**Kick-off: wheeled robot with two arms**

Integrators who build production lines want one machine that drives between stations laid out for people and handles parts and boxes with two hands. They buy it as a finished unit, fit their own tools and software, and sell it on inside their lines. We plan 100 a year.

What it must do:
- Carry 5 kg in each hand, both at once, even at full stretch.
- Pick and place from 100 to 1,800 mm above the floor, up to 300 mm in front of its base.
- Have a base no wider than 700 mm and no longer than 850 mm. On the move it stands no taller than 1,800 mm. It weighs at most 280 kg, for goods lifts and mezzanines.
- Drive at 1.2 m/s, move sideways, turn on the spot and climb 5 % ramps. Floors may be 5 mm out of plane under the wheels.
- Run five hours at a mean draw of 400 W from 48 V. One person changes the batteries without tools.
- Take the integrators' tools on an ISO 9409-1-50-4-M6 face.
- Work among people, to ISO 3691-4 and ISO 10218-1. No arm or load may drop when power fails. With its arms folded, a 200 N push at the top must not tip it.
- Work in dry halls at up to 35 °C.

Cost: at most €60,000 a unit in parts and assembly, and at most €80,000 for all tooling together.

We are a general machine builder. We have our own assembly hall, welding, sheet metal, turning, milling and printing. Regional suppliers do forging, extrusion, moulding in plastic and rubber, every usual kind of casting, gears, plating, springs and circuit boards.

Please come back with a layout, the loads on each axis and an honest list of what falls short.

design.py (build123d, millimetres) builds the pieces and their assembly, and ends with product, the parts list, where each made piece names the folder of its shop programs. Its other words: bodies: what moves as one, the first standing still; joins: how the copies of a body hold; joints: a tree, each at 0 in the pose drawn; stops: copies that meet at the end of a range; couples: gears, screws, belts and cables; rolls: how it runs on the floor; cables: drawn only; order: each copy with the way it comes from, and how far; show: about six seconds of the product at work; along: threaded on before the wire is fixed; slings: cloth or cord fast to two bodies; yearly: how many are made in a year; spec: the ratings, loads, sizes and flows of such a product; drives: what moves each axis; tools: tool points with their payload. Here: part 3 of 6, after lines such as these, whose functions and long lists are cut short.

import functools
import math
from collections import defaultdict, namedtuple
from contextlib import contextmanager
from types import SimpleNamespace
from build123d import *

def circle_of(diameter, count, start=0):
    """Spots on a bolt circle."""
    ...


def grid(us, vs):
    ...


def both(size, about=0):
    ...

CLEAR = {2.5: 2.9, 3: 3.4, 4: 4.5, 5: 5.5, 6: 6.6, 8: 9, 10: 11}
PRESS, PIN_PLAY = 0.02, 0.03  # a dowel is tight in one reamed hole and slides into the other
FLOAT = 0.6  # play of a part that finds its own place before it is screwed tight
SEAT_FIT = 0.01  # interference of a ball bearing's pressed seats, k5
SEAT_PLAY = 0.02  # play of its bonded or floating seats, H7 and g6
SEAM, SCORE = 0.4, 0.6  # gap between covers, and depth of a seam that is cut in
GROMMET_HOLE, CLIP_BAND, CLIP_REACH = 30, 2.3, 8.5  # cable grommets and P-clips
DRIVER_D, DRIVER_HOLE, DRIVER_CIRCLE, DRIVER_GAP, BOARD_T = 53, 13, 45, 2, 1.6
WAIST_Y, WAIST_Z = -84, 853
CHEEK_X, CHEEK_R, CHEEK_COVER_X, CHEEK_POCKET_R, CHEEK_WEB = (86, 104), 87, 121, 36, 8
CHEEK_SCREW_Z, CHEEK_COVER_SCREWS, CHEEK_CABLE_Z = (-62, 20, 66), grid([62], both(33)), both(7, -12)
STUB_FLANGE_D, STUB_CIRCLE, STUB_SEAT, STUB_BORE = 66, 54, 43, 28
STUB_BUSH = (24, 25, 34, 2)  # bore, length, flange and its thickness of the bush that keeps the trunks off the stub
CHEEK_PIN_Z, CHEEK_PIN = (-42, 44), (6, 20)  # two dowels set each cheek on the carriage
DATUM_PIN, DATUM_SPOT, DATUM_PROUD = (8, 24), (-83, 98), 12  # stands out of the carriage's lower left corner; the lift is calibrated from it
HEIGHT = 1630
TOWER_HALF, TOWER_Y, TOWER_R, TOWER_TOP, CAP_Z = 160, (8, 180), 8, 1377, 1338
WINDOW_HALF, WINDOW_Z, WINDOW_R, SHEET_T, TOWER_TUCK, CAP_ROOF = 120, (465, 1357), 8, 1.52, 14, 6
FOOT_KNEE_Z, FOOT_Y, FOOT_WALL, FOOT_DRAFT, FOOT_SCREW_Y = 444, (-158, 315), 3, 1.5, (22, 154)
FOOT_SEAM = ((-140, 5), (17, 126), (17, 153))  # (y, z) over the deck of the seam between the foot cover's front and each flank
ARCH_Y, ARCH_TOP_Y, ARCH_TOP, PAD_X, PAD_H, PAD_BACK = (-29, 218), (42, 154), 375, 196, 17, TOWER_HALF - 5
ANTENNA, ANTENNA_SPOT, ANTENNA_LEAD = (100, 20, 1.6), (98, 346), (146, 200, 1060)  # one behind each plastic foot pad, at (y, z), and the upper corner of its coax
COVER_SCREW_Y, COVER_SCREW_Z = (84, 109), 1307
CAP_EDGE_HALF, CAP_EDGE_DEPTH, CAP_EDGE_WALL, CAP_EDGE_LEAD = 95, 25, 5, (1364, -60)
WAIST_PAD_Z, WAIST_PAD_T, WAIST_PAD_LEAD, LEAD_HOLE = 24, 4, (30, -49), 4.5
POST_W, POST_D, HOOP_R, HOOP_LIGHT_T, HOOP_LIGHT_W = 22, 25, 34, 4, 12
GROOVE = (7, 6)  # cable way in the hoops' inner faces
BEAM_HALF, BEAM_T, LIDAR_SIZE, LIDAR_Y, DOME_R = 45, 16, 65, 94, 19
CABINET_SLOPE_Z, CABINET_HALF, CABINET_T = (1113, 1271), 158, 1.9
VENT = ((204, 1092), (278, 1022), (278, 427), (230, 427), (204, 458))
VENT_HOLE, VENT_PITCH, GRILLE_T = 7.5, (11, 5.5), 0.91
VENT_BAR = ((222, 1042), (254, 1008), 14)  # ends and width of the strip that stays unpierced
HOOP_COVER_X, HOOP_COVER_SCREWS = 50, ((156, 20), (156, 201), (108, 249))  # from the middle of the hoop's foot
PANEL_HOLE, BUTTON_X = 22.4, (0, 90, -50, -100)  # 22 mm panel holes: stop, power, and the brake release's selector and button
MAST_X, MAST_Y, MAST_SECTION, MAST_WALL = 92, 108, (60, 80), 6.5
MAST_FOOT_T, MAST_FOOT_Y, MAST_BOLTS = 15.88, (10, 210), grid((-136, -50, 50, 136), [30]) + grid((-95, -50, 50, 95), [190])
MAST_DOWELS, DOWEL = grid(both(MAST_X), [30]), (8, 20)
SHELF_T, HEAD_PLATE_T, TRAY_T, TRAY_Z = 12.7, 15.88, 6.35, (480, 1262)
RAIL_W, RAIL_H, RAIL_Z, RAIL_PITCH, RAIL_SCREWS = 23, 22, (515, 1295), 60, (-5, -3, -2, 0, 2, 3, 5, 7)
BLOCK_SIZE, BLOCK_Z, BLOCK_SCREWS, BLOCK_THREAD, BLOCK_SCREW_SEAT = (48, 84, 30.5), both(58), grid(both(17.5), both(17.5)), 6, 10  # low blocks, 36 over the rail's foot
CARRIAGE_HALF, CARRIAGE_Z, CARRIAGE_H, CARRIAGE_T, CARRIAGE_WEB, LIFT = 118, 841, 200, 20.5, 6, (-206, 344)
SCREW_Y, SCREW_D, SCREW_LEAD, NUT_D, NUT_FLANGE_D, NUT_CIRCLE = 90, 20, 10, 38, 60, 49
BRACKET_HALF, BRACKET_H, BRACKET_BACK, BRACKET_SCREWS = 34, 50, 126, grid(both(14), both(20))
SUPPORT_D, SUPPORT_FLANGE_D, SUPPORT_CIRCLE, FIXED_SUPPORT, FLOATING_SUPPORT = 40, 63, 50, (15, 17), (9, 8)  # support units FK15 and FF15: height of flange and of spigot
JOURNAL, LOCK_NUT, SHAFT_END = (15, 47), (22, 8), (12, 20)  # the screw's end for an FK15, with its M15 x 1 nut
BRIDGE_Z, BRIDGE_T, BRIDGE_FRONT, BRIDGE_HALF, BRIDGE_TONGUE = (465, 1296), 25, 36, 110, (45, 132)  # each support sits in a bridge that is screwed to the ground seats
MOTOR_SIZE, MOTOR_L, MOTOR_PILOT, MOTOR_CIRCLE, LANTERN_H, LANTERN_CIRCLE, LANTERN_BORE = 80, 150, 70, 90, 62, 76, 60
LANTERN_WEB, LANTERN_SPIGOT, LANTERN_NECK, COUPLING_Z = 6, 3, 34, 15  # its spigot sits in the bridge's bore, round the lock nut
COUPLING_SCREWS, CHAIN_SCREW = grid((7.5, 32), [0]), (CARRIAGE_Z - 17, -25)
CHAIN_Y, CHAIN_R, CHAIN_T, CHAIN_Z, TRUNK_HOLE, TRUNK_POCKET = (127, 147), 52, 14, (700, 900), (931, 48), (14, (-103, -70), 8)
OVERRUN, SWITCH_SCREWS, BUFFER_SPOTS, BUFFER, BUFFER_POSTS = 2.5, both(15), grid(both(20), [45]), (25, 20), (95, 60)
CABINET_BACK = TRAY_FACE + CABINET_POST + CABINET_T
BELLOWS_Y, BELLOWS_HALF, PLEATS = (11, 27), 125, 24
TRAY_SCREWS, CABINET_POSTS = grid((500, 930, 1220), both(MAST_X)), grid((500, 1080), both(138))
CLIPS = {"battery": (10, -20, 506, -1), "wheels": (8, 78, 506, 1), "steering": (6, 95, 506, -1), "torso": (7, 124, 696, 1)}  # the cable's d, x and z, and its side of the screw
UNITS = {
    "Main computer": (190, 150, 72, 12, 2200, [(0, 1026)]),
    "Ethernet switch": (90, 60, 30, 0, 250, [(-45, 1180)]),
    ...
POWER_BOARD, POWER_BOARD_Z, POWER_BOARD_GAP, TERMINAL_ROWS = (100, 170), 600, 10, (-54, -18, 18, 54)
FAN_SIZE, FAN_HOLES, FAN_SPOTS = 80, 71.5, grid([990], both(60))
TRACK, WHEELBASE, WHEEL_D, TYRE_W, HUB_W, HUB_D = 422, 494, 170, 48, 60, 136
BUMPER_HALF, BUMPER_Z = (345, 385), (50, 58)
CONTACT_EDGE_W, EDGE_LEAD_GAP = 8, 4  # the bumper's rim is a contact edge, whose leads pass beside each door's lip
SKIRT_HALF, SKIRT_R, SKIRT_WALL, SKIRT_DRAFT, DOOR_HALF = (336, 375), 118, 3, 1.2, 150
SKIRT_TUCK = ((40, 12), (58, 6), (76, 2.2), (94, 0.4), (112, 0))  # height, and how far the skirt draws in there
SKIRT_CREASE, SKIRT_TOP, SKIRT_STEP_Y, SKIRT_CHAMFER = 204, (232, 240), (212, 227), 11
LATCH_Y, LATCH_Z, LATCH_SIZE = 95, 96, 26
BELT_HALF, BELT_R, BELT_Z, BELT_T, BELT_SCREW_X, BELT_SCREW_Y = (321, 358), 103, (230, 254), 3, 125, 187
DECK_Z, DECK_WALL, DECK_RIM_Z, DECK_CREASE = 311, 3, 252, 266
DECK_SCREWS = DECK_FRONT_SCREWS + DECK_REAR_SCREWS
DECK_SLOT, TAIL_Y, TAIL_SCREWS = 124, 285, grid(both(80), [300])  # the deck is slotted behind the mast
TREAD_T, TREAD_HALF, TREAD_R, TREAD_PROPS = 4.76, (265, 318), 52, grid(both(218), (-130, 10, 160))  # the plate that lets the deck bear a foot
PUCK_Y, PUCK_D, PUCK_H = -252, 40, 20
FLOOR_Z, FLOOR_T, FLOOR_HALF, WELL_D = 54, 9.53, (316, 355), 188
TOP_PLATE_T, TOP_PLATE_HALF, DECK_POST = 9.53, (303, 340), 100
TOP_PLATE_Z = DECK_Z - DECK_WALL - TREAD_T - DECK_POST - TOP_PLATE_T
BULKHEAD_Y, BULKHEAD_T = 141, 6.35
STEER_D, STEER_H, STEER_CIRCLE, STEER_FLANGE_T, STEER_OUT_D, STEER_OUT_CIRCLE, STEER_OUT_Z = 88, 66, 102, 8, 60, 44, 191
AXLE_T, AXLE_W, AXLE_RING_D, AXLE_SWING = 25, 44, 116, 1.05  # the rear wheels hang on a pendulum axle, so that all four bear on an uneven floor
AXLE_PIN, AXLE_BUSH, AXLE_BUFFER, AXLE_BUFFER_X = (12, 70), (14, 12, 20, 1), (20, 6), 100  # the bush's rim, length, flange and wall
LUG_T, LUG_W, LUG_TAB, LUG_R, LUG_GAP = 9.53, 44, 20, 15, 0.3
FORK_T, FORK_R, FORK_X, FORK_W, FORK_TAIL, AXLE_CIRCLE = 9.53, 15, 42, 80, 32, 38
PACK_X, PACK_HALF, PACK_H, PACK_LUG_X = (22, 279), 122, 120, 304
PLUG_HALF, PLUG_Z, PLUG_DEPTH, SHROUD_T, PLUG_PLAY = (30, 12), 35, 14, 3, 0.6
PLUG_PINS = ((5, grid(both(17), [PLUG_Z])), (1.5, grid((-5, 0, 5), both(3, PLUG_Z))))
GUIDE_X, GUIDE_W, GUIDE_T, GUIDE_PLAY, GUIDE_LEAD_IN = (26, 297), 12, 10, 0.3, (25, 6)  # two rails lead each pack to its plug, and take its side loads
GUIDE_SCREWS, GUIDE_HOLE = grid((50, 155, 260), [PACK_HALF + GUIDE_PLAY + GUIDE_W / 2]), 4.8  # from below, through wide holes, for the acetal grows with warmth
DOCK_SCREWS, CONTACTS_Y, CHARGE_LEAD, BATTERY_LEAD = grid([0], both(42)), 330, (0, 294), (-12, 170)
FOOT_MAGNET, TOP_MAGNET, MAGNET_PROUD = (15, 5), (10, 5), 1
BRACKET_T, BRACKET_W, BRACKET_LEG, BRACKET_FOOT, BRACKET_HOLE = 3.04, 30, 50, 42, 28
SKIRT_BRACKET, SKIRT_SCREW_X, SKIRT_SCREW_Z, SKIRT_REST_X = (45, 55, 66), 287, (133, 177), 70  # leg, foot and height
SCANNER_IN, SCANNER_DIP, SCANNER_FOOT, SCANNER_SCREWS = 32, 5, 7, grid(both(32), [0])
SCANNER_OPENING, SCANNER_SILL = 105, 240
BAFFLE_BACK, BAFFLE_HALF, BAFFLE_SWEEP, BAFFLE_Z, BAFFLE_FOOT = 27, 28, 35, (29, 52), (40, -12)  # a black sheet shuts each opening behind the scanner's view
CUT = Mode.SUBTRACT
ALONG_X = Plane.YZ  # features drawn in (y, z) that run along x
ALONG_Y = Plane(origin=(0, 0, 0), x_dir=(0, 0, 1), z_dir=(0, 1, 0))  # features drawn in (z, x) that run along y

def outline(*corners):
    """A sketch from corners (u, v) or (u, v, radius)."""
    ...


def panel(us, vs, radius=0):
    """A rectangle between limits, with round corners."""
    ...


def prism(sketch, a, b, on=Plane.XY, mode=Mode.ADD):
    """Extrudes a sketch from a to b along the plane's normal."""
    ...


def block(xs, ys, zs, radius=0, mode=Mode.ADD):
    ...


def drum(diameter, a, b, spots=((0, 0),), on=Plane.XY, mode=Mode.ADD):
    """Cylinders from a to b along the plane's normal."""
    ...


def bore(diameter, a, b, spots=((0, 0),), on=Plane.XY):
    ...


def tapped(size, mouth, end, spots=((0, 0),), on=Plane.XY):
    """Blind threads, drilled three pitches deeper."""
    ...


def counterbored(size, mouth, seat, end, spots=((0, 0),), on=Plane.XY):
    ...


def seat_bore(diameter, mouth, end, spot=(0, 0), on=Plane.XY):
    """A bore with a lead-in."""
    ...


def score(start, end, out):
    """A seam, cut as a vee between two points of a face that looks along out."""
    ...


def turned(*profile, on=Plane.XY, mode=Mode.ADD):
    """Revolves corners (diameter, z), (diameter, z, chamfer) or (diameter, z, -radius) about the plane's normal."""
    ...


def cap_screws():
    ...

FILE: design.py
def make_rail_block():
    (w, length, high), half = BLOCK_SIZE, RAIL_W / 2 + 0.05
    with BuildPart() as runner:
        block(both(w / 2), (-5.5 - high, -5.5), both(length / 2), 1)
        prism(outline((-half, 0), (-half, -7), (3 - half, -10.1), (3 - half, -12.9), (-half, -16), (-half, -RAIL_H - 0.05), (half, -RAIL_H - 0.05), (half, -16), (half - 3, -12.9),
                      (half - 3, -10.1), (half, -7), (half, 0)), *both(length), mode=CUT)
        bore(6, -5.5 - high, BLOCK_THREAD - 5.5 - high, BLOCK_SCREWS, ALONG_Y)
    return runner.part


def block_screws():
    return [(z + u, x + v) for z in BLOCK_Z for x in both(MAST_X) for u, v in BLOCK_SCREWS]


def cheek_screws(heights=CHEEK_SCREW_Z):
    return grid([z + WAIST_Z - CARRIAGE_Z for z in heights], both(sum(CHEEK_X) / 2))


def carriage_seams():
    return [[(x, 0, z) for z in both(CARRIAGE_H / 2 + 2)] for x in both(CHEEK_X[0] - 3)]


def carriage_pockets():
    """Each with the level of its floor. In the last one the trunks turn into the right cheek, clear of the rail."""
    half, xs, depth = TRUNK_POCKET
    return (panel((-88, -36), both(58), 10), CARRIAGE_WEB), (panel((36, 88), both(58), 10), CARRIAGE_WEB + WAIST_PAD_T), (panel(both(half), xs, 8), CARRIAGE_T - depth)


def waist_pad_outline(play=0, over=0):
    return panel((WAIST_PAD_Z + play, CARRIAGE_H / 2 + over), both(CHEEK_X[0] - 5 - play), 8)


def make_carriage():
    """Its front lies on y = 0."""
    with BuildPart() as plate:
        prism(panel(both(CARRIAGE_H / 2), both(CARRIAGE_HALF), 5), 0, CARRIAGE_T, ALONG_Y)
        for pocket, floor in carriage_pockets():
            prism(pocket, floor, CARRIAGE_T, ALONG_Y, CUT)
        prism(waist_pad_outline(over=20), 0, WAIST_PAD_T, ALONG_Y, CUT)
        bore(LEAD_HOLE, 0, CARRIAGE_T, [WAIST_PAD_LEAD], ALONG_Y)
        counterbored(6, 0, BLOCK_SCREW_SEAT, CARRIAGE_T, block_screws(), ALONG_Y)
        counterbored(8, 0, 9, CARRIAGE_T, BRACKET_SCREWS, ALONG_Y)
        counterbored(8, CARRIAGE_T, CARRIAGE_T - 9, 0, cheek_screws(), ALONG_Y)
        bore(CHEEK_PIN[0] - PRESS, 0, CARRIAGE_T, cheek_screws(CHEEK_PIN_Z), ALONG_Y)
        bore(DATUM_PIN[0] - PRESS, 0, CARRIAGE_T, [DATUM_SPOT], ALONG_Y)
        for seam in carriage_seams():
            score(*seam, (0, -1, 0))
        bore(11.5, 0, CARRIAGE_T, grid([z + WAIST_Z - CARRIAGE_Z for z in CHEEK_CABLE_Z], [-sum(CHEEK_X) / 2]), ALONG_Y)
    return plate.part


def make_waist_pad():
    with BuildPart() as pad:
        prism(waist_pad_outline(0.5), 0, WAIST_PAD_T, ALONG_Y)
    return pad.part


def make_nut_bracket():
    """The nut floats in it, and is screwed tight with the carriage at the foot of the screw."""
    front, top = TOWER_Y[0] + CARRIAGE_T - SCREW_Y, BRACKET_H / 2
    with BuildPart() as bracket:
        block(both(BRACKET_HALF), (front, BRACKET_BACK - SCREW_Y), both(top), 3)
        seat_bore(NUT_D + FLOAT, top, -top)
        tapped(5, top, top - 11, circle_of(NUT_CIRCLE, 4, 45))
        tapped(8, front, front + 16, BRACKET_SCREWS, ALONG_Y)
        tapped(4, BRACKET_BACK - SCREW_Y, BRACKET_BACK - SCREW_Y - 9, [(CHAIN_SCREW[0] - CARRIAGE_Z, CHAIN_SCREW[1])], ALONG_Y)
    return bracket.part


def screw_levels():
    """From the top of the lower bridge: the screw's lower shoulder, the top of its lock nut, the end of its journal, and the underside of the upper bridge."""
    flange, spigot = FIXED_SUPPORT
    return SimpleNamespace(shoulder=flange + 1, nut=-spigot - 0.5, end=flange + 1 - JOURNAL[1], top=BRIDGE_Z[1] - BRIDGE_Z[0] - BRIDGE_T)


def make_ball_screw():
    """z = 0 is the top of the lower bridge. The ball track is drawn plain"""
    z, (d, _), (end_d, end_l) = screw_levels(), JOURNAL, SHAFT_END
    journal, tip, neck, top = d + SEAT_FIT, z.end - end_l, z.top - FLOATING_SUPPORT[0] + 4, z.top + FLOATING_SUPPORT[1]
    with BuildPart() as screw:
        turned((0, tip), (end_d, tip, 0.5), (end_d, z.end), (d, z.end, 0.5), (d, z.nut + 2), (journal, z.nut + 2.5), (journal, z.shoulder), (SCREW_D, z.shoulder),
               (SCREW_D, neck), (journal, neck), (journal, top, 0.5), (0, top))
        block(both(6), (5, 7), (tip, z.end - 2), mode=CUT)
    return screw.part


def make_lock_nut():
    """The square nut that comes with an FK15; a brass plug locks it on the thread."""
    flats, high = LOCK_NUT
    with BuildPart() as nut:
        block(both(flats / 2), both(flats / 2), (-high, 0), 3)
        bore(JOURNAL[0], -high, 0)
    return nut.part


def make_ball_nut():
    with BuildPart() as nut:
        turned((SCREW_D + 0.06, -48), (NUT_D, -48, 0.5), (NUT_D, 0), (NUT_FLANGE_D, 0), (NUT_FLANGE_D, 10), (SCREW_D + 0.06, 10))
        bore(CLEAR[5], 0, 10, circle_of(NUT_CIRCLE, 4, 45))
    return nut.part


def make_screw_support(fixed):
    """Flanged housing of the paired thrust bearings below, or of the floating bearing above."""
    high, spigot = FIXED_SUPPORT if fixed else FLOATING_SUPPORT
    with BuildPart() as housing:
        turned((22.06, -spigot), (SUPPORT_D, -spigot, 0.5), (SUPPORT_D, 0), (SUPPORT_FLANGE_D, 0), (SUPPORT_FLANGE_D, high), (22.06, high))
        counterbored(5, high, high - 5.5, 0, circle_of(SUPPORT_CIRCLE, 4, 45))
    return housing.part


def make_support_race(fixed):
    with BuildPart() as race:
        drum(22, *((screw_levels().nut, screw_levels().shoulder) if fixed else both(4.5, FLOATING_SUPPORT[0] - 8.5)))
        bore(JOURNAL[0], -20, 20)
    return race.part


def make_motor_lantern():
    """Hangs under the lower bridge, round the coupling."""
    with BuildPart() as lantern:
        block(both(MOTOR_SIZE / 2 + 2), both(MOTOR_SIZE / 2 + 2), (-LANTERN_H, 0), 6)
        turned((0, 0), (SUPPORT_D - SEAT_PLAY, 0), (SUPPORT_D - SEAT_PLAY, LANTERN_SPIGOT), (0, LANTERN_SPIGOT))
        bore(LANTERN_BORE, -LANTERN_H, -LANTERN_WEB)
        bore(LANTERN_NECK, -LANTERN_WEB, LANTERN_SPIGOT)
        seat_bore(MOTOR_PILOT + SEAT_PLAY, -LANTERN_H, 4 - LANTERN_H)
        tapped(5, 0, -11, circle_of(LANTERN_CIRCLE, 4, 45))
        tapped(6, -LANTERN_H, 14 - LANTERN_H, circle_of(MOTOR_CIRCLE, 4, 45))
        bore(14, 0, MOTOR_SIZE, [(COUPLING_Z + z - LANTERN_H, x) for z, x in COUPLING_SCREWS], ALONG_Y)  # for the keys of the coupling's screws
    return lantern.part


def make_lift_motor():
    """80 mm servo flange."""
    half = MOTOR_SIZE / 2
    with BuildPart() as motor:
        block(both(half), both(half), (-8, 0), 4)
        prism(outline(*[(x * a, y * b) for a, b in ((1, 1), (-1, 1), (-1, -1), (1, -1)) for x, y in ((half, 14), (14, half))[::a * b]]), -MOTOR_L, -8)
        drum(MOTOR_PILOT, 0, 3)
        bore(CLEAR[6], -8, 0, circle_of(MOTOR_CIRCLE, 4, 45))
        bore(19.06, 3, -100)
        block(both(12), (half, half + 12), (-MOTOR_L + 10, -MOTOR_L + 50), 3)  # plugs
    return motor.part


def make_lift_motor_shaft():
    with BuildPart() as shaft:
        drum(19, -99.9, 32)
        block(both(9), (8, 10), (14, 32), mode=CUT)
    return shaft.part


def make_coupling():
    with BuildPart() as coupling:
        turned((19, 0), (40, 0, 1), (40, 15), (32, 15), (32, 24), (40, 24), (40, 39, 1), (12, 39), (12, 20), (19, 20))
        bore(5, 0, 20, COUPLING_SCREWS, ALONG_Y)
    return coupling.part


def make_standoff(size, length):
    """Hexagon standoff, stud below z = 0 and thread above."""
    with BuildPart() as standoff:
        with BuildSketch():
            RegularPolygon({3: 5.5, 4: 7, 5: 10, 6: 10}[size] / 2, 6, major_radius=False)
        extrude(amount=length)
        drum(size, 0, -1.5 * size)
        bore(size, length, length - min(2.5 * size, length - 2))
    return standoff.part


def make_buffer():
    with BuildPart() as buffer:
        turned((0, -10), (6, -10), (6, 0), (BUFFER[0], 0), (*BUFFER, -3), (0, BUFFER[1]))
    return buffer.part


def make_limit_switch():
    """Its slots let the trip point be set 3 either way."""
    with BuildPart() as switch:
        block(both(8), both(23), (0, 8), 2)
        drum(12, 0, 25)
        for v in SWITCH_SCREWS:
            prism(panel(both(CLEAR[4] / 2), both(CLEAR[4] / 2 + 3, v), CLEAR[4] / 2), 0, 8, mode=CUT)
    return switch.part


def make_drag_chain():
    """Hangs in a loop from the left mast tube to the back of the nut bracket; its links are drawn as one plain band"""
    low, fixed = CHAIN_Z
    wall, free, outer = MAST_X - MAST_SECTION[0] / 2, CARRIAGE_Z - 10, CHAIN_R + CHAIN_T / 2
    def loop(inset):
        r = outer - inset
        return outline((free + inset, wall - outer - r), (low - r, wall - outer - r, r), (low - r, wall - inset, r), (fixed + inset, wall - inset))
    with BuildPart() as chain:
        prism(loop(0), *CHAIN_Y, ALONG_Y)
        prism(loop(CHAIN_T), *CHAIN_Y, ALONG_Y, CUT)
        with BuildPart(mode=CUT):
            prism(loop(1.5), CHAIN_Y[0] + 1.5, CHAIN_Y[1] - 1.5, ALONG_Y)
            prism(loop(CHAIN_T - 1.5), CHAIN_Y[0] + 1.5, CHAIN_Y[1] - 1.5, ALONG_Y, CUT)
        block((wall - 1.5, wall), (CHAIN_Y[0] - 3, CHAIN_Y[1] - 8), (fixed - 10, fixed + 18))
        block((wall - 2 * outer, -18), (BRACKET_BACK, CHAIN_Y[0] + 1.5), (CHAIN_SCREW[0] - 8, free))
        bore(CLEAR[4], wall - 2, wall, [(CHAIN_Y[0] + 3, fixed + 10)], ALONG_X)
        bore(CLEAR[4], BRACKET_BACK, CHAIN_Y[0] + 2, [CHAIN_SCREW], ALONG_Y)
    return chain.part

def make_bellows(length):
    """Pleats of coated cloth between two end strips."""
    (front, back), step = BELLOWS_Y, (length - 3) / (2 * PLEATS)
    folds = [((back - 1, front)[k % 2], 1.5 + k * step) for k in range(2 * PLEATS + 1)]
    with BuildPart() as bellows:
        prism(outline(*folds, *[(y + 1, z) for y, z in folds[::-1]]), *both(BELLOWS_HALF), ALONG_X)
        for zs in ((0, 1.5), (length - 1.5, length)):
            block(both(BELLOWS_HALF), BELLOWS_Y, zs)
    return bellows.part


def tower_side_holes():
    return grid(COVER_SCREW_Y, [COVER_SCREW_Z - WINDOW_Z[0]]) + grid(FOOT_SCREW_Y, [-SHELF_T / 2])


def make_tower_side(side):
    """Bent round the tower's front corner; its lower end tucks into the foot cover. z = 0 is the window's sill."""
    (front, back), t, top = TOWER_Y, SHEET_T, CAP_Z - SEAM - WINDOW_Z[0]
    with BuildPart() as cover:
        prism(outline((side * WINDOW_HALF, front), (side * TOWER_HALF, front, TOWER_R), (side * TOWER_HALF, back - TOWER_R), (side * (TOWER_HALF - t), back - TOWER_R),
                      (side * (TOWER_HALF - t), front + t, TOWER_R - t), (side * WINDOW_HALF, front + t)), -TOWER_TUCK, top)
        block(sorted((side * (TOWER_HALF - t), side * TOWER_HALF)), (back - TOWER_R, back), (3, top))
        block(sorted((side * (WINDOW_HALF - WINDOW_R), side * WINDOW_HALF)), (front, front + t), (-TOWER_TUCK, WINDOW_R))
        bore(2 * WINDOW_R, front, front + t, [(WINDOW_R, side * (WINDOW_HALF - WINDOW_R))], ALONG_Y)  # the window's lower corner
        bore(CLEAR[4], 0, side * TOWER_HALF, tower_side_holes(), ALONG_X)
    return cover.part


def foot_form(wall, low, top):
    """The foot cover's inside, or with wall its outside; z = 0 is the deck."""
    sill, knee, lean = WINDOW_Z[0] - DECK_Z, FOOT_KNEE_Z - DECK_Z, math.tan(math.radians(FOOT_DRAFT))
    out = lambda z: 0.05 + (sill - z) * lean
    ends = []
    for way, face, toe in ((-1, TOWER_Y[0], FOOT_Y[0]), (1, TOWER_Y[1], FOOT_Y[1])):
        toe -= way * FOOT_WALL
        ends += [(toe + way * (8 - low) * lean, low), (toe, 8, 14), (face + way * out(knee), knee, 30), (face + way * out(top), top)][::-way]
    with BuildPart() as form:
        prism(offset(outline(*ends), wall, kind=Kind.INTERSECTION, mode=Mode.PRIVATE) if wall else outline(*ends), -200, 200, ALONG_X)
        prism(outline(*[(z, way * (TOWER_HALF + wall + out(z))) for way in (-1, 1) for z in (low, top)[::way]]), -300, 400, ALONG_Y, Mode.INTERSECT)
        fillet([e for e in form.edges() if abs(e.center().X) > 100 and low + 0.1 < e.center().Z < top - 0.1 and e.bounding_box().size.X < 50], TOWER_R + wall)
    return form.part


def arch_outline(inset=0, low=-5):
    (y0, y1), (y2, y3), top = ARCH_Y, ARCH_TOP_Y, ARCH_TOP - DECK_Z
    return outline((y0 + inset + (y2 - y0) * low / top, low), (y1 - inset + (y3 - y1) * low / top, low), (y3 - inset / 2, top - inset, 25), (y2 + inset / 2, top - inset, 25))


def foot_seams(side):
    flank = lambda z: side * (TOWER_HALF + FOOT_WALL + 0.05 + (WINDOW_Z[0] - DECK_Z - z) * math.tan(math.radians(FOOT_DRAFT)))
    spots = [(flank(z), y, z) for y, z in FOOT_SEAM]
    return list(zip(spots, spots[1:]))


def make_foot_cover():
    sill = WINDOW_Z[0] - DECK_Z
    with BuildPart() as cover:
        add(foot_form(FOOT_WALL, -10, sill + 10))
        add(foot_form(0, -20, sill + 20), mode=CUT)
        block(both(200), (-300, 400), (2, sill), mode=Mode.INTERSECT)
        prism(arch_outline(), -200, 200, ALONG_X, CUT)
        block(both(TOWER_HALF), (MAST_Y, 400), (0, sill), mode=CUT)  # open into the cabinet, so that it draws off forward
        bore(CLEAR[4], -200, 200, grid(FOOT_SCREW_Y, [sill - SHELF_T / 2]), ALONG_X)
        for side in (-1, 1):
            for seam in foot_seams(side):
                score(*seam, (side, 0, math.tan(math.radians(FOOT_DRAFT))))
    return cover.part


def make_foot_pad(side):
    """Closes the foot cover's arch, and stands out on the deck as a low wedge."""
    (y0, y1), back = ARCH_Y, PAD_BACK
    with BuildPart() as pad:
        prism(arch_outline(-7, 0), *sorted((side * back, side * (back + 3))), ALONG_X)
        loft([Plane.XY.offset(z) * panel(sorted((side * (back + 1), side * x)), (y0 + inset, y1 - inset), 3) for z, x, inset in ((0, PAD_X, 20), (1.2, PAD_X, 20), (PAD_H, TOWER_HALF + 7, 38))], ruled=True)
    return pad.part


def make_antenna():
    length, width, thick = ANTENNA
    with BuildPart() as antenna:
        block(both(length / 2), both(width / 2), (0, thick), 2)
    return antenna.part


def hoop_screws():
    return grid(both(TOWER_HALF - POST_W / 2 - 3), (TOWER_Y[0] + POST_D / 2 + 1, TOWER_Y[1] - POST_D / 2 - 1))


def tower_cap_hollows():
    """Each with the level of its roof. The front one stays under the safety edge's seat."""
    front, back = TOWER_Y
    return ((panel(both(134), (front + 2.5, back - 4), 8), WINDOW_Z[1] - CAP_Z),
            (panel(both(134), (front + CAP_EDGE_DEPTH + CAP_EDGE_WALL, back - 4), 8), TOWER_TOP - CAP_Z - CAP_ROOF))


def cap_edge_outline(play=0, over=0):
    half, front, back = CAP_EDGE_HALF - play, TOWER_Y[0] - over, TOWER_Y[0] + CAP_EDGE_DEPTH
    return outline((-half, front), (half, front), (half, back, 8), (-half, back, 8))


def tower_cap_window():
    return panel((-20, WINDOW_Z[1] - CAP_Z), both(WINDOW_HALF), WINDOW_R)


def make_tower_cap():
    high, (front, back) = TOWER_TOP - CAP_Z, TOWER_Y
    with BuildPart() as cap:
        block(both(TOWER_HALF), TOWER_Y, (0, high), TOWER_R)
        for hollow, roof in tower_cap_hollows():
            prism(hollow, 0, roof, mode=CUT)
        prism(cap_edge_outline(over=20), 0, high, mode=CUT)
        bore(LEAD_HOLE, front, front + CAP_EDGE_DEPTH + CAP_EDGE_WALL, [(CAP_EDGE_LEAD[0] - CAP_Z, CAP_EDGE_LEAD[1])], ALONG_Y)
        prism(tower_cap_window(), front, front + 4, ALONG_Y, CUT)
        tapped(5, 0, 11, cap_screws())
        counterbored(6, 0, high - 8, high, hoop_screws())
        bore(GROOVE[0], 0, high, grid(both(TOWER_HALF - POST_W / 2), [back - POST_D + GROOVE[1] / 2 - 0.5]))  # leads of the lidar and the lights
    return cap.part


def make_cap_edge():
    """A hollow rubber profile that switches under 40 N from the front, from above and from below, and then gives 20 more; drawn solid"""
    with BuildPart() as edge:
        prism(cap_edge_outline(0.3), WINDOW_Z[1] - CAP_Z, TOWER_TOP - CAP_Z)
    return edge.part


def hoop_light_outline(play=0):
    x, z = TOWER_HALF - HOOP_R, HEIGHT - TOWER_TOP - HOOP_R
    t = HOOP_LIGHT_T
    return outline((x - 4 + play, z + HOOP_R - t), (x + HOOP_R - t, z + HOOP_R - t, HOOP_R - t), (x + HOOP_R - t, z - 6 + play), (x + HOOP_R, z - 6 + play),
                   (x + HOOP_R, z + HOOP_R, HOOP_R), (x - 4 + play, z + HOOP_R))


def hoop_rebate(side):
    half, high, t = TOWER_HALF, HEIGHT - TOWER_TOP, HOOP_LIGHT_T
    end, foot = half - HOOP_R - 8, high - HOOP_R - 10
    return outline((side * end, high + 9), (side * end, high - t, 3.5), (side * (half - t), high - t, HOOP_R - t), (side * (half - t), foot, 3.5), (side * (half + 9), foot), (side * (half + 9), high + 9))


def hoop_groove():
    """Up one post, across and down the other, with a branch to each light."""
    half, high = TOWER_HALF, HEIGHT - TOWER_TOP
    lane = lambda r, low: outline((-r, low), (r, low), (r, high - half + r, r - half + HOOP_R), (-r, high - half + r, r - half + HOOP_R))
    branches = [panel(both(GROOVE[0] / 2, x), (high - POST_W / 2, high + 4)) for x in both(half - HOOP_R - 4.5)]
    return Sketch() + lane(half - (POST_W - GROOVE[0]) / 2, -8) - lane(half - (POST_W + GROOVE[0]) / 2, -9) + branches


def make_hoop():
    """Lies flat with its outer face up; the lights' rebates are underneath."""
    half, high, inner = TOWER_HALF, HEIGHT - TOWER_TOP, TOWER_HALF - POST_W
    with BuildPart() as hoop:
        prism(outline((-half, 0), (-inner + 8, 0), (-inner + 8, 1), (-inner, 2, 6), (-inner, high - POST_W, HOOP_R - POST_W), (inner, high - POST_W, HOOP_R - POST_W),
                      (inner, 2, 6), (inner - 8, 1), (inner - 8, 0), (half, 0), (half, high, HOOP_R), (-half, high, HOOP_R)), 0, POST_D)
        fillet([e for e in hoop.edges().group_by(Axis.Z)[-1] if abs(e.center().X) > half - 1 or e.center().Y > high - POST_W + 1], TOWER_R)
        for side in (-1, 1):
            prism(hoop_rebate(side), 0, HOOP_LIGHT_W, mode=CUT)
        prism(hoop_groove(), 0, GROOVE[1], mode=CUT)
        tapped(6, 0, 14, [(POST_D / 2 - 1, x) for x, _ in hoop_screws()[::2]], ALONG_Y)
        tapped(4, high - POST_W, high - POST_W + 9, grid([POST_D / 2 - 1], both(BEAM_HALF - 12)), ALONG_Y)
        tapped(3, 0, 6.5, hoop_cover_screws())
    return hoop.part


def hoop_cover_screws():
    return [(side * x, y) for side in (-1, 1) for x, y in HOOP_COVER_SCREWS]


def make_hoop_cover():
    """Shuts the cable groove from a post's foot to the lidar's beam."""
    half, high, inner = TOWER_HALF, HEIGHT - TOWER_TOP, TOWER_HALF - POST_W
    with BuildPart() as cover:
        prism(outline((inner, SEAM), (half, SEAM), (half, high, HOOP_R), (HOOP_COVER_X, high), (HOOP_COVER_X, high - POST_W), (inner, high - POST_W, HOOP_R - POST_W)), 0, GRILLE_T)
        prism(hoop_rebate(1), 0, GRILLE_T, mode=CUT)
        bore(CLEAR[3], 0, GRILLE_T, HOOP_COVER_SCREWS)
    return cover.part


def make_hoop_light():
    """A flat LED strip, bent round the hoop's corner."""
    with BuildPart() as light:
        prism(hoop_light_outline(), 0, HOOP_LIGHT_W)
    return light.part


def beam_screws():
    return grid(both(BEAM_HALF - 12), [y for _, y in hoop_screws()[:2]])


def lidar_screws():
    return grid(both(38.5), both(24, LIDAR_Y))


def lidar_window():
    return panel(both(LIDAR_SIZE / 2 + 0.5), both(LIDAR_SIZE / 2 + 0.5, LIDAR_Y), 7)


def make_lidar_beam():
    with BuildPart() as beam:
        block(both(BEAM_HALF), (TOWER_Y[0] + 5, TOWER_Y[1] - 5), (0, BEAM_T), 5)
        prism(lidar_window(), 0, BEAM_T, mode=CUT)
        counterbored(4, 0, 10, BEAM_T, beam_screws())
        tapped(3, 0, 8, lidar_screws())
    return beam.part


def make_lidar_body():
    with BuildPart() as body:
        block(both(LIDAR_SIZE / 2), both(LIDAR_SIZE / 2, LIDAR_Y), (0, 32), 7)
        block(both(43), both(LIDAR_SIZE / 2, LIDAR_Y), (-4, 0), 5)
        bore(CLEAR[3], -4, 0, lidar_screws())
    return body.part


def make_lidar_dome():
    with BuildPart() as dome:
        turned((0, 0), (2 * DOME_R + 4, 0), (2 * DOME_R, -2), (2 * DOME_R, -21, 1 - DOME_R), (0, -21))
    return dome.part


def cabinet_line(inset):
    """The cabinet's back and roof as (y, z, radius), from the deck up."""
    (low, high), front = CABINET_SLOPE_Z, TOWER_Y[1]
    drop = inset * math.tan(math.atan2(CABINET_BACK - front, high - low) / 2)
    return [(CABINET_BACK - inset, DECK_Z + 4), (CABINET_BACK - inset, low - drop, 42 - inset), (front - inset, high - drop, 3 + inset), (front - inset, CAP_Z - SEAM)]


def stop_plane():
    """On the cabinet's roof, looking out."""
    (low, high), run = CABINET_SLOPE_Z, CABINET_BACK - TOWER_Y[1]
    return Plane((0, CABINET_BACK - run / 2, (low + high) / 2), (1, 0, 0), (0, high - low, run))


def fan_screws():
    return [(z + u, x + v) for z, x in FAN_SPOTS for u, v in ((FAN_HOLES / 2,) * 2, (-FAN_HOLES / 2,) * 2)]


def fan_slots():
    return [panel(both(3, z + 10 * k), both(round(math.sqrt(38 ** 2 - (10 * k) ** 2)), x), 3) for z, x in FAN_SPOTS for k in range(-3, 4)]


def make_cabinet_back():
    with BuildPart() as back:
        prism(outline(*cabinet_line(0), *cabinet_line(CABINET_T)[::-1]), *both(CABINET_HALF), ALONG_X)
        bore(CLEAR[5], CABINET_BACK - 5, CABINET_BACK, CABINET_POSTS, ALONG_Y)
        bore(CLEAR[4], CABINET_BACK - 5, CABINET_BACK, fan_screws(), ALONG_Y)
        for slot in fan_slots():
            prism(slot, CABINET_BACK - 5, CABINET_BACK, ALONG_Y, CUT)
        bore(PANEL_HOLE, -5, 1, grid(BUTTON_X, [0]), stop_plane())
    return back.part


def make_cabinet_side():
    """Drawn in (y, z)."""
    line, front = cabinet_line(CABINET_T), TOWER_Y[1]
    (y0, z0), (y1, z1) = line[1][:2], line[2][:2]
    with BuildPart() as side:
        prism(outline(*line[:2], (front + 3, z1 + (z0 - z1) * (front + 3 - y1) / (y0 - y1)), (front + SEAM, z1 - 8), (front + SEAM, ARCH_TOP + 30, 26),
                      (ARCH_Y[1] + 40, DECK_Z + 4)), 0, CABINET_T)
        prism(outline(*[(*corner, 9) for corner in VENT]), 0, CABINET_T, mode=CUT)
    return side.part


def make_vent_grille():
    field = outline(*[(*corner, 9) for corner in VENT])
    (pitch_y, pitch_z), half, (y0, z0) = VENT_PITCH, VENT_HOLE / 2, (VENT[0][0] + 4, VENT[2][1] + 5)
    spots = [(y0 + (j + k % 2 / 2) * pitch_y, z0 + k * pitch_z) for k in range(120) for j in range(7)]
    inside = lambda y, z: all((b[0] - a[0]) * (z - a[1]) < (b[1] - a[1]) * (y - a[0]) for a, b in zip(VENT, VENT[1:] + VENT[:1]))
    start, end, width = Vector(VENT_BAR[0]), Vector(VENT_BAR[1]), VENT_BAR[2]
    on_bar = lambda spot: 0 < (spot - start).dot(end - start) < (end - start).length ** 2 and (spot - start).cross((end - start).normalized()).length < width / 2
    holes = [Wire.make_polygon([(y - half, z), (y, z - half), (y + half, z), (y, z + half)]) for y, z in spots if inside(y, z) and not on_bar(Vector(y, z))]
    with BuildPart() as grille:
        prism(Face(offset(field, 9, mode=Mode.PRIVATE).face().outer_wire(), holes), 0, GRILLE_T)
    return grille.part


def unit_screws(name):
    return [(z + way * (UNITS[name][1] / 2 + 7), x) for x, z in UNITS[name][5] for way in (-1, 1)]


def clip_screw(name):
    d, x, z, side = CLIPS[name]
    return z, x - side * (d / 2 + CLIP_REACH)


def power_board_holes():
    return grid(both(POWER_BOARD[0] / 2 - 5), (*both(POWER_BOARD[1] / 2 - 5), 2))


def make_tray():
    """Closes the mast's back, carries the electronics and spreads their heat. Its front lies on y = 0."""
    with BuildPart() as tray:
        prism(panel(TRAY_Z, both(152), 8), 0, TRAY_T, ALONG_Y)
        bore(CLEAR[5], 0, TRAY_T, TRAY_SCREWS, ALONG_Y)
        bore(5, 0, TRAY_T, CABINET_POSTS, ALONG_Y)
        bore(4, 0, TRAY_T, [spot for name in UNITS for spot in unit_screws(name)] + [clip_screw(name) for name in CLIPS], ALONG_Y)
        bore(3, 0, TRAY_T, [(z + POWER_BOARD_Z, x) for x, z in power_board_holes()], ALONG_Y)
        bore(GROMMET_HOLE, 0, TRAY_T, [TRUNK_HOLE], ALONG_Y)
    return tray.part


def make_unit(w, h, depth, fins):
    """A bought box of electronics with two mounting ears."""
    with BuildPart() as unit:
        block(both(w / 2), both(h / 2), (0, depth), 3)
        block(both(9), both(h / 2 + 13), (0, 3), 3)
        bore(CLEAR[4], 0, 3, grid([0], both(h / 2 + 7)))
        for k in range(fins):
            block(both(w / fins / 4, (k + 0.5) * w / fins - w / 2), both(h), (0.75 * depth, depth), mode=CUT)
    return unit.part


def make_power_board():
    with BuildPart() as board:
        block(both(POWER_BOARD[0] / 2), both(POWER_BOARD[1] / 2), (0, BOARD_T))
        bore(3.2, 0, BOARD_T, power_board_holes())
    return board.part


def make_fan():
    with BuildPart() as fan:
        block(both(FAN_SIZE / 2), both(FAN_SIZE / 2), (0, 25), 4)
        bore(FAN_SIZE - 4, 0, 25)
        drum(32, 0, 23)
        with Locations((0, 0, 1.5)):
            with PolarLocations(26, 4):
                Box(26, 4, 3)
        with Locations((0, 0, 14)):
            with PolarLocations(25, 7):
                Box(22, 18, 1.2, rotation=(40, 0, 0))
        bore(4, 0, 25, grid(both(FAN_HOLES / 2), both(FAN_HOLES / 2)))
    return fan.part


def make_panel_button(head_d, high):
    """For a 22 mm hole; the panel's face is z = 0."""
    with BuildPart() as button:
        turned((0, -45), (21, -45), (21, -14), (22, -14), (22, 0), (29, 0), (29, 4), (20, 4), (20, 0.45 * high), (head_d, 0.45 * high), (head_d, high, -3), (0, high))
    return button.part


def make_panel_nut():
    with BuildPart() as nut:
        with BuildSketch():
            RegularPolygon(14, 6, major_radius=False)
        extrude(amount=5)
        bore(22, 0, 5)
    return nut.part


def wheel_spots():
    return grid(both(TRACK / 2), both(WHEELBASE / 2))


def scanner_places():
    """On the top plate, at the front, left, rear and right; each looks along its own -y."""
    return [Rot(0, 0, 90 * k) * Pos(0, SCANNER_IN - BELT_HALF[1 - k % 2]) for k in range(4)]


def lug_faces():
    """The y of each lug's front."""
    reach = AXLE_W / 2 + AXLE_BUSH[3] + LUG_GAP
    return WHEELBASE / 2 - reach - LUG_T, WHEELBASE / 2 + reach


def belt_brackets():
    """(x, y, the way it faces in degrees) of the face that carries the dark band."""
    return [(x, way * (BELT_HALF[1] - BELT_T), way * 90) for way in (-1, 1) for x in both(BELT_SCREW_X)] + \
           [(sx * (BELT_HALF[0] - BELT_T), sy * (BELT_SCREW_Y + 18), 90 - sx * 90) for sy in (-1, 1) for sx in (-1, 1)]


def bracket_holes(brackets):
    return [(x - BRACKET_HOLE * math.cos(math.radians(a)), y - BRACKET_HOLE * math.sin(math.radians(a))) for x, y, a in brackets]


def guide_screws():
    return [(sx * x, sy * y) for sx, sy in grid((-1, 1), (-1, 1)) for x, y in GUIDE_SCREWS]


def make_floor_plate():
    with BuildPart() as plate:
        block(both(FLOOR_HALF[0]), both(FLOOR_HALF[1]), (0, FLOOR_T), 100)
        bore(WELL_D, 0, FLOOR_T, wheel_spots())
        bore(6, 0, FLOOR_T, grid(both(PACK_LUG_X), [0]))
        bore(CLEAR[5], 0, FLOOR_T, DOCK_SCREWS)
        bore(GUIDE_HOLE, 0, FLOOR_T, guide_screws())
        bore(5, 0, FLOOR_T, grid(both(45), [CONTACTS_Y]))
        bore(GROMMET_HOLE, 0, FLOOR_T, [CHARGE_LEAD])
    return plate.part


def make_top_plate():
    front, rear = wheel_spots()[::2], wheel_spots()[1::2]
    with BuildPart() as plate:
        block(both(TOP_PLATE_HALF[0]), both(TOP_PLATE_HALF[1]), (0, TOP_PLATE_T), 70)
        bore(STEER_OUT_D + 12, 0, TOP_PLATE_T, front)
        bore(AXLE_RING_D + 4, 0, TOP_PLATE_T, rear)
        for y in lug_faces():
            block(both(LUG_TAB / 2 + 0.2), (y - 0.15, y + LUG_T + 0.15), (0, TOP_PLATE_T), mode=CUT)
        bore(GROMMET_HOLE, 0, TOP_PLATE_T, [BATTERY_LEAD])
        bore(8, 0, TOP_PLATE_T, MAST_BOLTS)
        bore(DOWEL[0] - PRESS, 0, TOP_PLATE_T, MAST_DOWELS)
        bore(6, 0, TOP_PLATE_T, [(x + u, y + v) for x, y in front for u, v in circle_of(STEER_CIRCLE, 4)])
        bore(5, 0, TOP_PLATE_T, DECK_SCREWS + TAIL_SCREWS + TREAD_PROPS + bracket_holes(belt_brackets()))
        bore(4, 0, TOP_PLATE_T, [tuple((place * Pos(spot)).position)[:2] for place in scanner_places() for spot in SCANNER_SCREWS] + grid(both(75), both(42, -130)))
    return plate.part


def make_bulkhead():
    high = TOP_PLATE_Z - FLOOR_Z - FLOOR_T
    with BuildPart() as wall:
        block(both(TOP_PLATE_HALF[0] - 8), (0, high), (0, BULKHEAD_T))
        bore(GROMMET_HOLE, 0, BULKHEAD_T, [(0, high / 2)])
        bore(CLEAR[5] + FLOAT + 0.4, 0, BULKHEAD_T, grid(both(SKIRT_SCREW_X), [z - FLOOR_Z - FLOOR_T for z in SKIRT_SCREW_Z]))
    return wall.part


def make_axle_lug():
    """Its tab is welded into the top plate, whose face is z = 0; the two lugs are then reamed in line."""
    pin = STEER_FLANGE_T + AXLE_T / 2
    with BuildPart() as lug:
        prism(outline((0, -LUG_W / 2), (pin + LUG_R, -LUG_R, 8), (pin + LUG_R, LUG_R, 8), (0, LUG_W / 2)), 0, LUG_T, ALONG_Y)
        block(both(LUG_TAB / 2), (0, LUG_T), (1.5 - TOP_PLATE_T, 0))
        bore(AXLE_PIN[0] + PIN_PLAY, 0, LUG_T, [(pin, 0)], ALONG_Y)
        bore(4, pin, pin + LUG_R, [(0, LUG_T / 2)])
    return lug.part


def axle_ends():
    return grid(both(TRACK / 2), [0])


def make_rear_axle():
    """Lies on the flanges of the two rear steering actuators."""
    with BuildPart() as axle:
        block(both(TRACK / 2), both(AXLE_W / 2), (0, AXLE_T))
        drum(AXLE_RING_D, 0, AXLE_T, axle_ends())
        fillet([edge for edge in axle.edges().filter_by(Axis.Z) if abs(abs(edge.center().Y) - AXLE_W / 2) < 0.01], 20)
        bore(STEER_D + 0.5, 0, AXLE_T, axle_ends())
        tapped(6, 0, 14, [(x + u, v) for x, _ in axle_ends() for u, v in circle_of(STEER_CIRCLE, 4)])
        bore(AXLE_BUSH[0] - PRESS, *both(AXLE_W / 2), [(AXLE_T / 2, 0)], ALONG_Y)
    return axle.part


def make_cable_bush():
    hole, length, flange, wall = STUB_BUSH
    with BuildPart() as bush:
        turned((hole, wall - length, 0.8), (STUB_BORE, wall - length, 0.5), (STUB_BORE, 0), (flange, 0), (flange, wall), (hole, wall, -0.9 * wall))
    return bush.part


def make_axle_bush():
    rim, length, flange, wall = AXLE_BUSH
    hole = AXLE_PIN[0] + PIN_PLAY
    with BuildPart() as bush:
        turned((hole, wall - length), (rim, wall - length, 0.3), (rim, 0), (flange, 0), (flange, wall), (hole, wall, -0.9 * wall))
    return bush.part


def make_rubber_foot(d, high):
    with BuildPart() as foot:
        turned((0, 0), (d, 0), (0.84 * d, -high), (0, -high))
    return foot.part


def make_steering_case():
    with BuildPart() as case:
        turned((STEER_OUT_D + 0.1, -5), (STEER_OUT_D + 11.6, -5, 0.5), (STEER_OUT_D + 11.6, 0), (STEER_CIRCLE + 13, 0), (STEER_CIRCLE + 13, STEER_FLANGE_T), (STEER_D, STEER_FLANGE_T), (STEER_D, STEER_H, 3),
               (16, STEER_H), (16, 20.1), (STEER_OUT_D + 0.1, 20.1))
        bore(CLEAR[6], 0, STEER_FLANGE_T, circle_of(STEER_CIRCLE, 4))
    return case.part


def make_steering_output():
    face = STEER_OUT_Z - TOP_PLATE_Z - TOP_PLATE_T
    with BuildPart() as output:
        turned((16, face), (STEER_OUT_D, face), (STEER_OUT_D, 20), (16, 20))
        bore(6, face, face + 12, circle_of(STEER_OUT_CIRCLE, 4, 45))
    return output.part


def make_wheel_bracket():
    """Bent plate from the steering output down to the hub motor's flange; the axle is the x axis."""
    top, x = STEER_OUT_Z - WHEEL_D / 2, FORK_X
    with BuildPart() as bracket:
        prism(outline((top, -FORK_TAIL), (top, x + FORK_T, FORK_R + FORK_T), (-FORK_TAIL, x + FORK_T), (-FORK_TAIL, x), (top - FORK_T, x, FORK_R), (top - FORK_T, -FORK_TAIL)), *both(FORK_W / 2), ALONG_Y)
        bore(CLEAR[6], top - FORK_T, top, circle_of(STEER_OUT_CIRCLE, 4, 45))
        bore(20, top - FORK_T, top)
        bore(CLEAR[6], x, x + FORK_T, circle_of(AXLE_CIRCLE, 4, 45), ALONG_X)
        bore(16, x, x + FORK_T, on=ALONG_X)
    return bracket.part


def make_hub_stator():
    with BuildPart() as stator:
        turned((0, -22), (108, -22), (108, 22), (30, 22), (30, HUB_W / 2 + 1), (52, HUB_W / 2 + 1), (52, FORK_X), (15.8, FORK_X), (15.8, FORK_X + 5), (0, FORK_X + 5))
        bore(6, FORK_X, FORK_X - 10, circle_of(AXLE_CIRCLE, 4, 45))
    return stator.part


def make_hub_rotor():
    half = HUB_W / 2
    with BuildPart() as rotor:
        turned((0, -half), (84, -half), (92, 3 - half), (HUB_D, 3 - half, 2), (HUB_D, half - 3, 2), (92, half - 3), (84, half), (30.1, half), (30.1, 22.1), (109, 22.1), (109, -22.1), (0, -22.1))
        bore(8, -half, 6 - half, circle_of(HUB_D - 18, 6))
    return rotor.part


def make_tyre():
    with BuildPart() as tyre:
        turned((HUB_D, -TYRE_W / 2), (WHEEL_D, -TYRE_W / 2, -4), (WHEEL_D, TYRE_W / 2, -4), (HUB_D, TYRE_W / 2))
    return tyre.part


def plug_outline(inset):
    return panel(both(PLUG_HALF[0] - inset), both(PLUG_HALF[1] - inset, PLUG_Z), 6 - inset)


def make_battery_pack():
    """No finger or flat metal reaches its sockets, and they are dead until the dock bridges two of the signal pins; the others carry thermistor and CAN."""
    face = PACK_X[0]
    with BuildPart() as pack:
        block(PACK_X, both(PACK_HALF), (0, PACK_H), 6)
        block((PACK_X[1] - 1, PACK_LUG_X + 10), both(14), (0, 6), 3)
        bore(CLEAR[6], 0, 6, [(PACK_LUG_X, 0)])
        block((PACK_X[1] - 25, PACK_X[1]), both(55), (65, 95), mode=CUT)  # grip
        prism(plug_outline(0), face, face + PLUG_DEPTH, ALONG_X, CUT)
        loft([ALONG_X.offset(face + depth) * plug_outline(depth - 2) for depth in (0, 2)], mode=CUT)  # lead-in
        prism(plug_outline(SHROUD_T + 2 * PLUG_PLAY), face + 3, face + PLUG_DEPTH, ALONG_X)
        for d, spots in PLUG_PINS:
            bore(d + 0.1, face, face + PLUG_DEPTH + 6, spots, ALONG_X)
    return pack.part


def make_pack_guide():
    (inner, outer), near, (run, rise) = GUIDE_X, PACK_HALF + GUIDE_PLAY, GUIDE_LEAD_IN
    with BuildPart() as guide:
        prism(outline((inner, near), (outer - run, near), (outer, near + rise, 2), (outer, near + GUIDE_W, 2), (inner, near + GUIDE_W)), 0, GUIDE_T)
        bore(4, 0, GUIDE_T, GUIDE_SCREWS)
    return guide.part


def make_battery_dock():
    """Each bay's pins stand in a shroud, which floats by 1 mm; drawn rigid"""
    with BuildPart() as dock:
        block(both(PACK_X[0]), both(55), (0, 70), 3)
        bore(5, 0, 10, DOCK_SCREWS)
        for side in (-1, 1):
            face, tip = side * PACK_X[0], side * (PACK_X[0] + PLUG_DEPTH - 1)
            prism(plug_outline(PLUG_PLAY), *sorted((face, tip)), ALONG_X)
            prism(plug_outline(PLUG_PLAY + SHROUD_T), *sorted((face, tip)), ALONG_X, CUT)
            for d, spots in PLUG_PINS:
                drum(d, face, tip - side * (1 if d > 2 else 3), spots, ALONG_X)  # the signal pins make last and break first
    return dock.part


def make_thumb_screw():
    with BuildPart() as screw:
        turned((0, -14), (6, -14), (6, 0), (12, 0), (12, 10), (20, 10), (20, 16, 1), (0, 16))
    return screw.part


def make_charge_contacts():
    with BuildPart() as contacts:
        block(both(56), both(16), (-12, 0), 4)
        for x in both(20):
            block(both(12, x), (0, 24), (-10, -2), 2)
        bore(CLEAR[5], -12, 0, grid(both(45), [0]))
    return contacts.part


def scanner_head():
    """On its foot; its plane lies 38 higher."""
    return Pos(0, 0, SCANNER_FOOT) * Rot(SCANNER_DIP, 0, 0)


def make_scanner():
    head = Plane(scanner_head())
    with BuildPart() as scanner:
        block(both(38), both(8), (0, 4), 3)
        block(both(18), (-12, 18), (0, SCANNER_FOOT + 2), 3)
        prism(panel(both(25), both(25), 12), 0, 26, head)
        turned((0, 26), (44, 26), (40, 56, 2), (0, 56), on=head)
        bore(CLEAR[4], 0, 4, SCANNER_SCREWS)
    return scanner.part


def baffle_wing():
    """From the corner of the baffle's back to the end of the opening."""
    return (SCANNER_OPENING - BAFFLE_HALF) / math.cos(math.radians(BAFFLE_SWEEP))


def make_scanner_baffle():
    """Its foot lies under the scanner, and the leads pass under its wings."""
    t, back, (half, toe), sweep = GRILLE_T, BAFFLE_BACK, BAFFLE_FOOT, math.radians(BAFFLE_SWEEP)
    tip = Vector(BAFFLE_HALF, back) + baffle_wing() * Vector(math.cos(sweep), -math.sin(sweep))
    inner_tip = tip - t * Vector(math.sin(sweep), math.cos(sweep))
    corners = [(BAFFLE_HALF, back, 2 * t), (tip.X, tip.Y), (inner_tip.X, inner_tip.Y), (BAFFLE_HALF - t * math.tan(sweep / 2), back - t, t)]
    with BuildPart() as baffle:
        prism(outline(*corners, *[(-x, *rest) for x, *rest in corners[::-1]]), *BAFFLE_Z)
        prism(outline((toe, 0), (back, 0, 2 * t), (back, BAFFLE_Z[0]), (back - t, BAFFLE_Z[0]), (back - t, t, t), (toe, t)), *both(BAFFLE_HALF - 4), ALONG_X)
        block(both(half), (toe, -toe), (0, t))
        bore(CLEAR[4], 0, t, SCANNER_SCREWS)
    return baffle.part


def make_deck_scanner():
    with BuildPart() as puck:
        turned((0, 0), (PUCK_D + 6, 0), (PUCK_D + 6, 3), (PUCK_D - 12, 4), (PUCK_D - 12, PUCK_H - 5), (PUCK_D, PUCK_H - 4), (PUCK_D, PUCK_H, 1), (0, PUCK_H))
        drum(4, 2, PUCK_H - 3, circle_of(PUCK_D - 5, 4, 45))
        drum(22, -14, 0)
    return puck.part


def make_cover_bracket():
    """Its leg's outer face lies on x = 0, its foot's on z = 0."""
    t = BRACKET_T
    with BuildPart() as bracket:
        prism(outline((0, -BRACKET_FOOT), (0, 0, 2 * t), (BRACKET_LEG, 0), (BRACKET_LEG, -t), (t, -t, t), (t, -BRACKET_FOOT)), *both(BRACKET_W / 2), ALONG_Y)
        bore(CLEAR[5], 0, t, [(-BRACKET_HOLE, 0)])
        bore(3, -t, 0, [(0, BRACKET_LEG - 7)], ALONG_X)
    return bracket.part


def skirt_flank():
    """The x of the skirt's inside, level with a bulkhead's outer face."""
    return SKIRT_HALF[0] - SKIRT_WALL + (DOOR_HALF - BULKHEAD_Y - BULKHEAD_T) * math.tan(math.radians(SKIRT_DRAFT))


def make_skirt_bracket():
    """Its leg is bonded to the skirt's flank. Its foot, on z = 0, is screwed to a bulkhead from the battery bay."""
    (leg, foot, high), t, draft = SKIRT_BRACKET, BRACKET_T, math.radians(SKIRT_DRAFT)
    tip, across = Vector(math.cos(draft), -math.sin(draft)) * leg, Vector(-math.sin(draft), -math.cos(draft)) * t
    with BuildPart() as bracket:
        prism(outline((0, -foot), (0, 0, 2 * t), (tip.X, tip.Y), tuple(tip + across)[:2], (t, -t * math.tan(math.pi / 4 + draft / 2), t), (t, -foot)), *both(high / 2), ALONG_Y)
        bore(5, 0, t, grid([SKIRT_SCREW_X - skirt_flank()], both((SKIRT_SCREW_Z[1] - SKIRT_SCREW_Z[0]) / 2)))
    return bracket.part


def skirt_form(wall, open_end):
    """One end of the skirt, looking along -y, out to its outer face less wall."""
    lean = math.tan(math.radians(SKIRT_DRAFT))
    def plan(z, inset, chamfer=0):
        half, front = SKIRT_HALF[0] - inset - wall, SKIRT_HALF[1] - inset - wall - chamfer
        rear, nose = half + (DOOR_HALF - open_end) * lean, half - (front - DOOR_HALF) * lean - chamfer
        radius = SKIRT_R - inset - wall - chamfer / 2
        return Plane.XY.offset(z) * outline((-rear, -open_end), (-nose, -front, radius), (nose, -front, radius), (rear, -open_end))
    high = SKIRT_TOP[1] + 16
    with BuildPart() as form:
        loft([plan(z, inset) for z, inset in SKIRT_TUCK])
        loft([plan(SKIRT_TUCK[-1][0], 0), plan(SKIRT_CREASE, 0), plan(high, 0, SKIRT_CHAMFER * (high - SKIRT_CREASE) / (SKIRT_TOP[0] - SKIRT_CREASE))], ruled=True)
    return form.part


def skirt_top_line():
    """What is routed off the skirt's upper edge, in (y, z)."""
    (near, far), (low, high) = SKIRT_STEP_Y, SKIRT_TOP
    return outline((-400, low), (-far, low, 12), (-near + 2, high + 1), (-near + 2, 300), (-400, 300))


def make_skirt_end():
    with BuildPart() as skirt:
        add(skirt_form(0, DOOR_HALF - 5))
        add(skirt_form(SKIRT_WALL, DOOR_HALF - 10), mode=CUT)
        block(both(400), (-400, -DOOR_HALF - 0.5), (BUMPER_Z[1], SKIRT_TOP[1]), mode=Mode.INTERSECT)
        prism(skirt_top_line(), -400, 400, ALONG_X, CUT)
    return skirt.part


def door_section(wall, depth):
    """In (z, x), from the door's outer face less wall in to depth."""
    x = SKIRT_HALF[0] - wall
    with BuildSketch() as section:
        with BuildLine():
            Spline(*[(z, x - inset) for z, inset in SKIRT_TUCK])
            Polyline((SKIRT_TUCK[-1][0], x), (SKIRT_TOP[1] + 16, x), (SKIRT_TOP[1] + 16, depth), (SKIRT_TUCK[0][0], depth), (SKIRT_TUCK[0][0], x - SKIRT_TUCK[0][1]))
        make_face()
    return section.face()

def latch_window(y):
    return panel(both(LATCH_SIZE / 2 + 0.5, y), both(LATCH_SIZE / 2 + 0.5, LATCH_Z), 6)


def make_side_door():
    with BuildPart() as door:
        prism(door_section(0, 270), *both(DOOR_HALF - 0.5), ALONG_Y)
        prism(door_section(SKIRT_WALL, 260), *both(DOOR_HALF), ALONG_Y, CUT)
        block(both(400), both(400), (BUMPER_Z[1], SKIRT_TOP[1]), mode=Mode.INTERSECT)
        for y in both(LATCH_Y):
            prism(latch_window(y), SKIRT_HALF[0] - 20, SKIRT_HALF[0] + 10, ALONG_X, CUT)
    return door.part


def make_door_foot():
    """Bonded inside a door, and located by its square in the door's window; its magnet stands on the floor plate."""
    inside, foot, half, toe = SKIRT_HALF[0] - SKIRT_WALL, FLOOR_Z + FLOOR_T + MAGNET_PROUD, LATCH_SIZE / 2, FLOOR_HALF[0] - 21
    straight = SKIRT_TUCK[-1][0] + 1
    with BuildPart() as holder:
        prism(outline((foot, toe), (foot, FLOOR_HALF[0] + 1), (LATCH_Z - half, inside - 3), (straight, inside - 3), (straight, inside), (straight + 14, inside), (straight + 14, inside - 7, 3),
                      (foot + 10, toe, 3)), *both(half), ALONG_Y)
        prism(panel(both(half - 0.1), both(half - 0.1, LATCH_Z), 5.5), inside - 5, SKIRT_HALF[0] - 0.6, ALONG_X)
        bore(FOOT_MAGNET[0] + 0.4, foot, foot + FOOT_MAGNET[1] - MAGNET_PROUD, [(FLOOR_HALF[0] - 10, 0)])
    return holder.part


def make_door_stop():
    """Bonded inside a door; its magnet meets the top plate's edge"""
    inside, edge, middle = SKIRT_HALF[0] - SKIRT_WALL, TOP_PLATE_HALF[0] + MAGNET_PROUD, TOP_PLATE_Z + TOP_PLATE_T / 2
    with BuildPart() as stop:
        prism(outline((middle - 14, inside), (middle - 8, edge), (middle + 8, edge), (middle + 14, inside)), *both(9), ALONG_Y)
        bore(TOP_MAGNET[0] + 0.4, edge, edge + TOP_MAGNET[1] - MAGNET_PROUD, [(0, middle)], ALONG_X)
    return stop.part


def make_magnet(d, high):
    with BuildPart() as magnet:
        turned((0, 0), (d, 0, 0.15), (d, high, 0.15), (0, high))
    return magnet.part


def bumper_corners(end, edge=False):
    """The plan of the rubber lip round an end of the chassis or under a door, or of the contact edge on its rim."""
    (half, front), seam, w = BUMPER_HALF, DOOR_HALF + 0.5, CONTACT_EDGE_W
    lines = ((half, front, SKIRT_R + 9), (half - w, front - w, SKIRT_R + 9 - w), (FLOOR_HALF[0] + 4.5, FLOOR_HALF[1] + 2, 102))
    outer, inner = lines[:2] if edge else lines[1:]
    if not end:
        reach = seam - (1 if edge else EDGE_LEAD_GAP)
        return [(inner[0], -reach), (outer[0], -reach), (outer[0], reach), (inner[0], reach)]
    line = lambda x, front, radius: [(-x, -seam), (3 - x, -front, radius), (x - 3, -front, radius), (x, -seam)]
    return line(*outer) + line(*inner)[::-1]


def make_bumper(end, edge=False):
    with BuildPart() as bumper:
        prism(outline(*bumper_corners(end, edge)), 0, BUMPER_Z[1] - BUMPER_Z[0])
    return bumper.part


def belt_screw_z():
    return TOP_PLATE_Z + TOP_PLATE_T + BRACKET_LEG - 7


def scanner_notch():
    return panel((SCANNER_SILL - BELT_Z[0], BELT_Z[1] - BELT_Z[0] + 20), both(SCANNER_OPENING), 3)
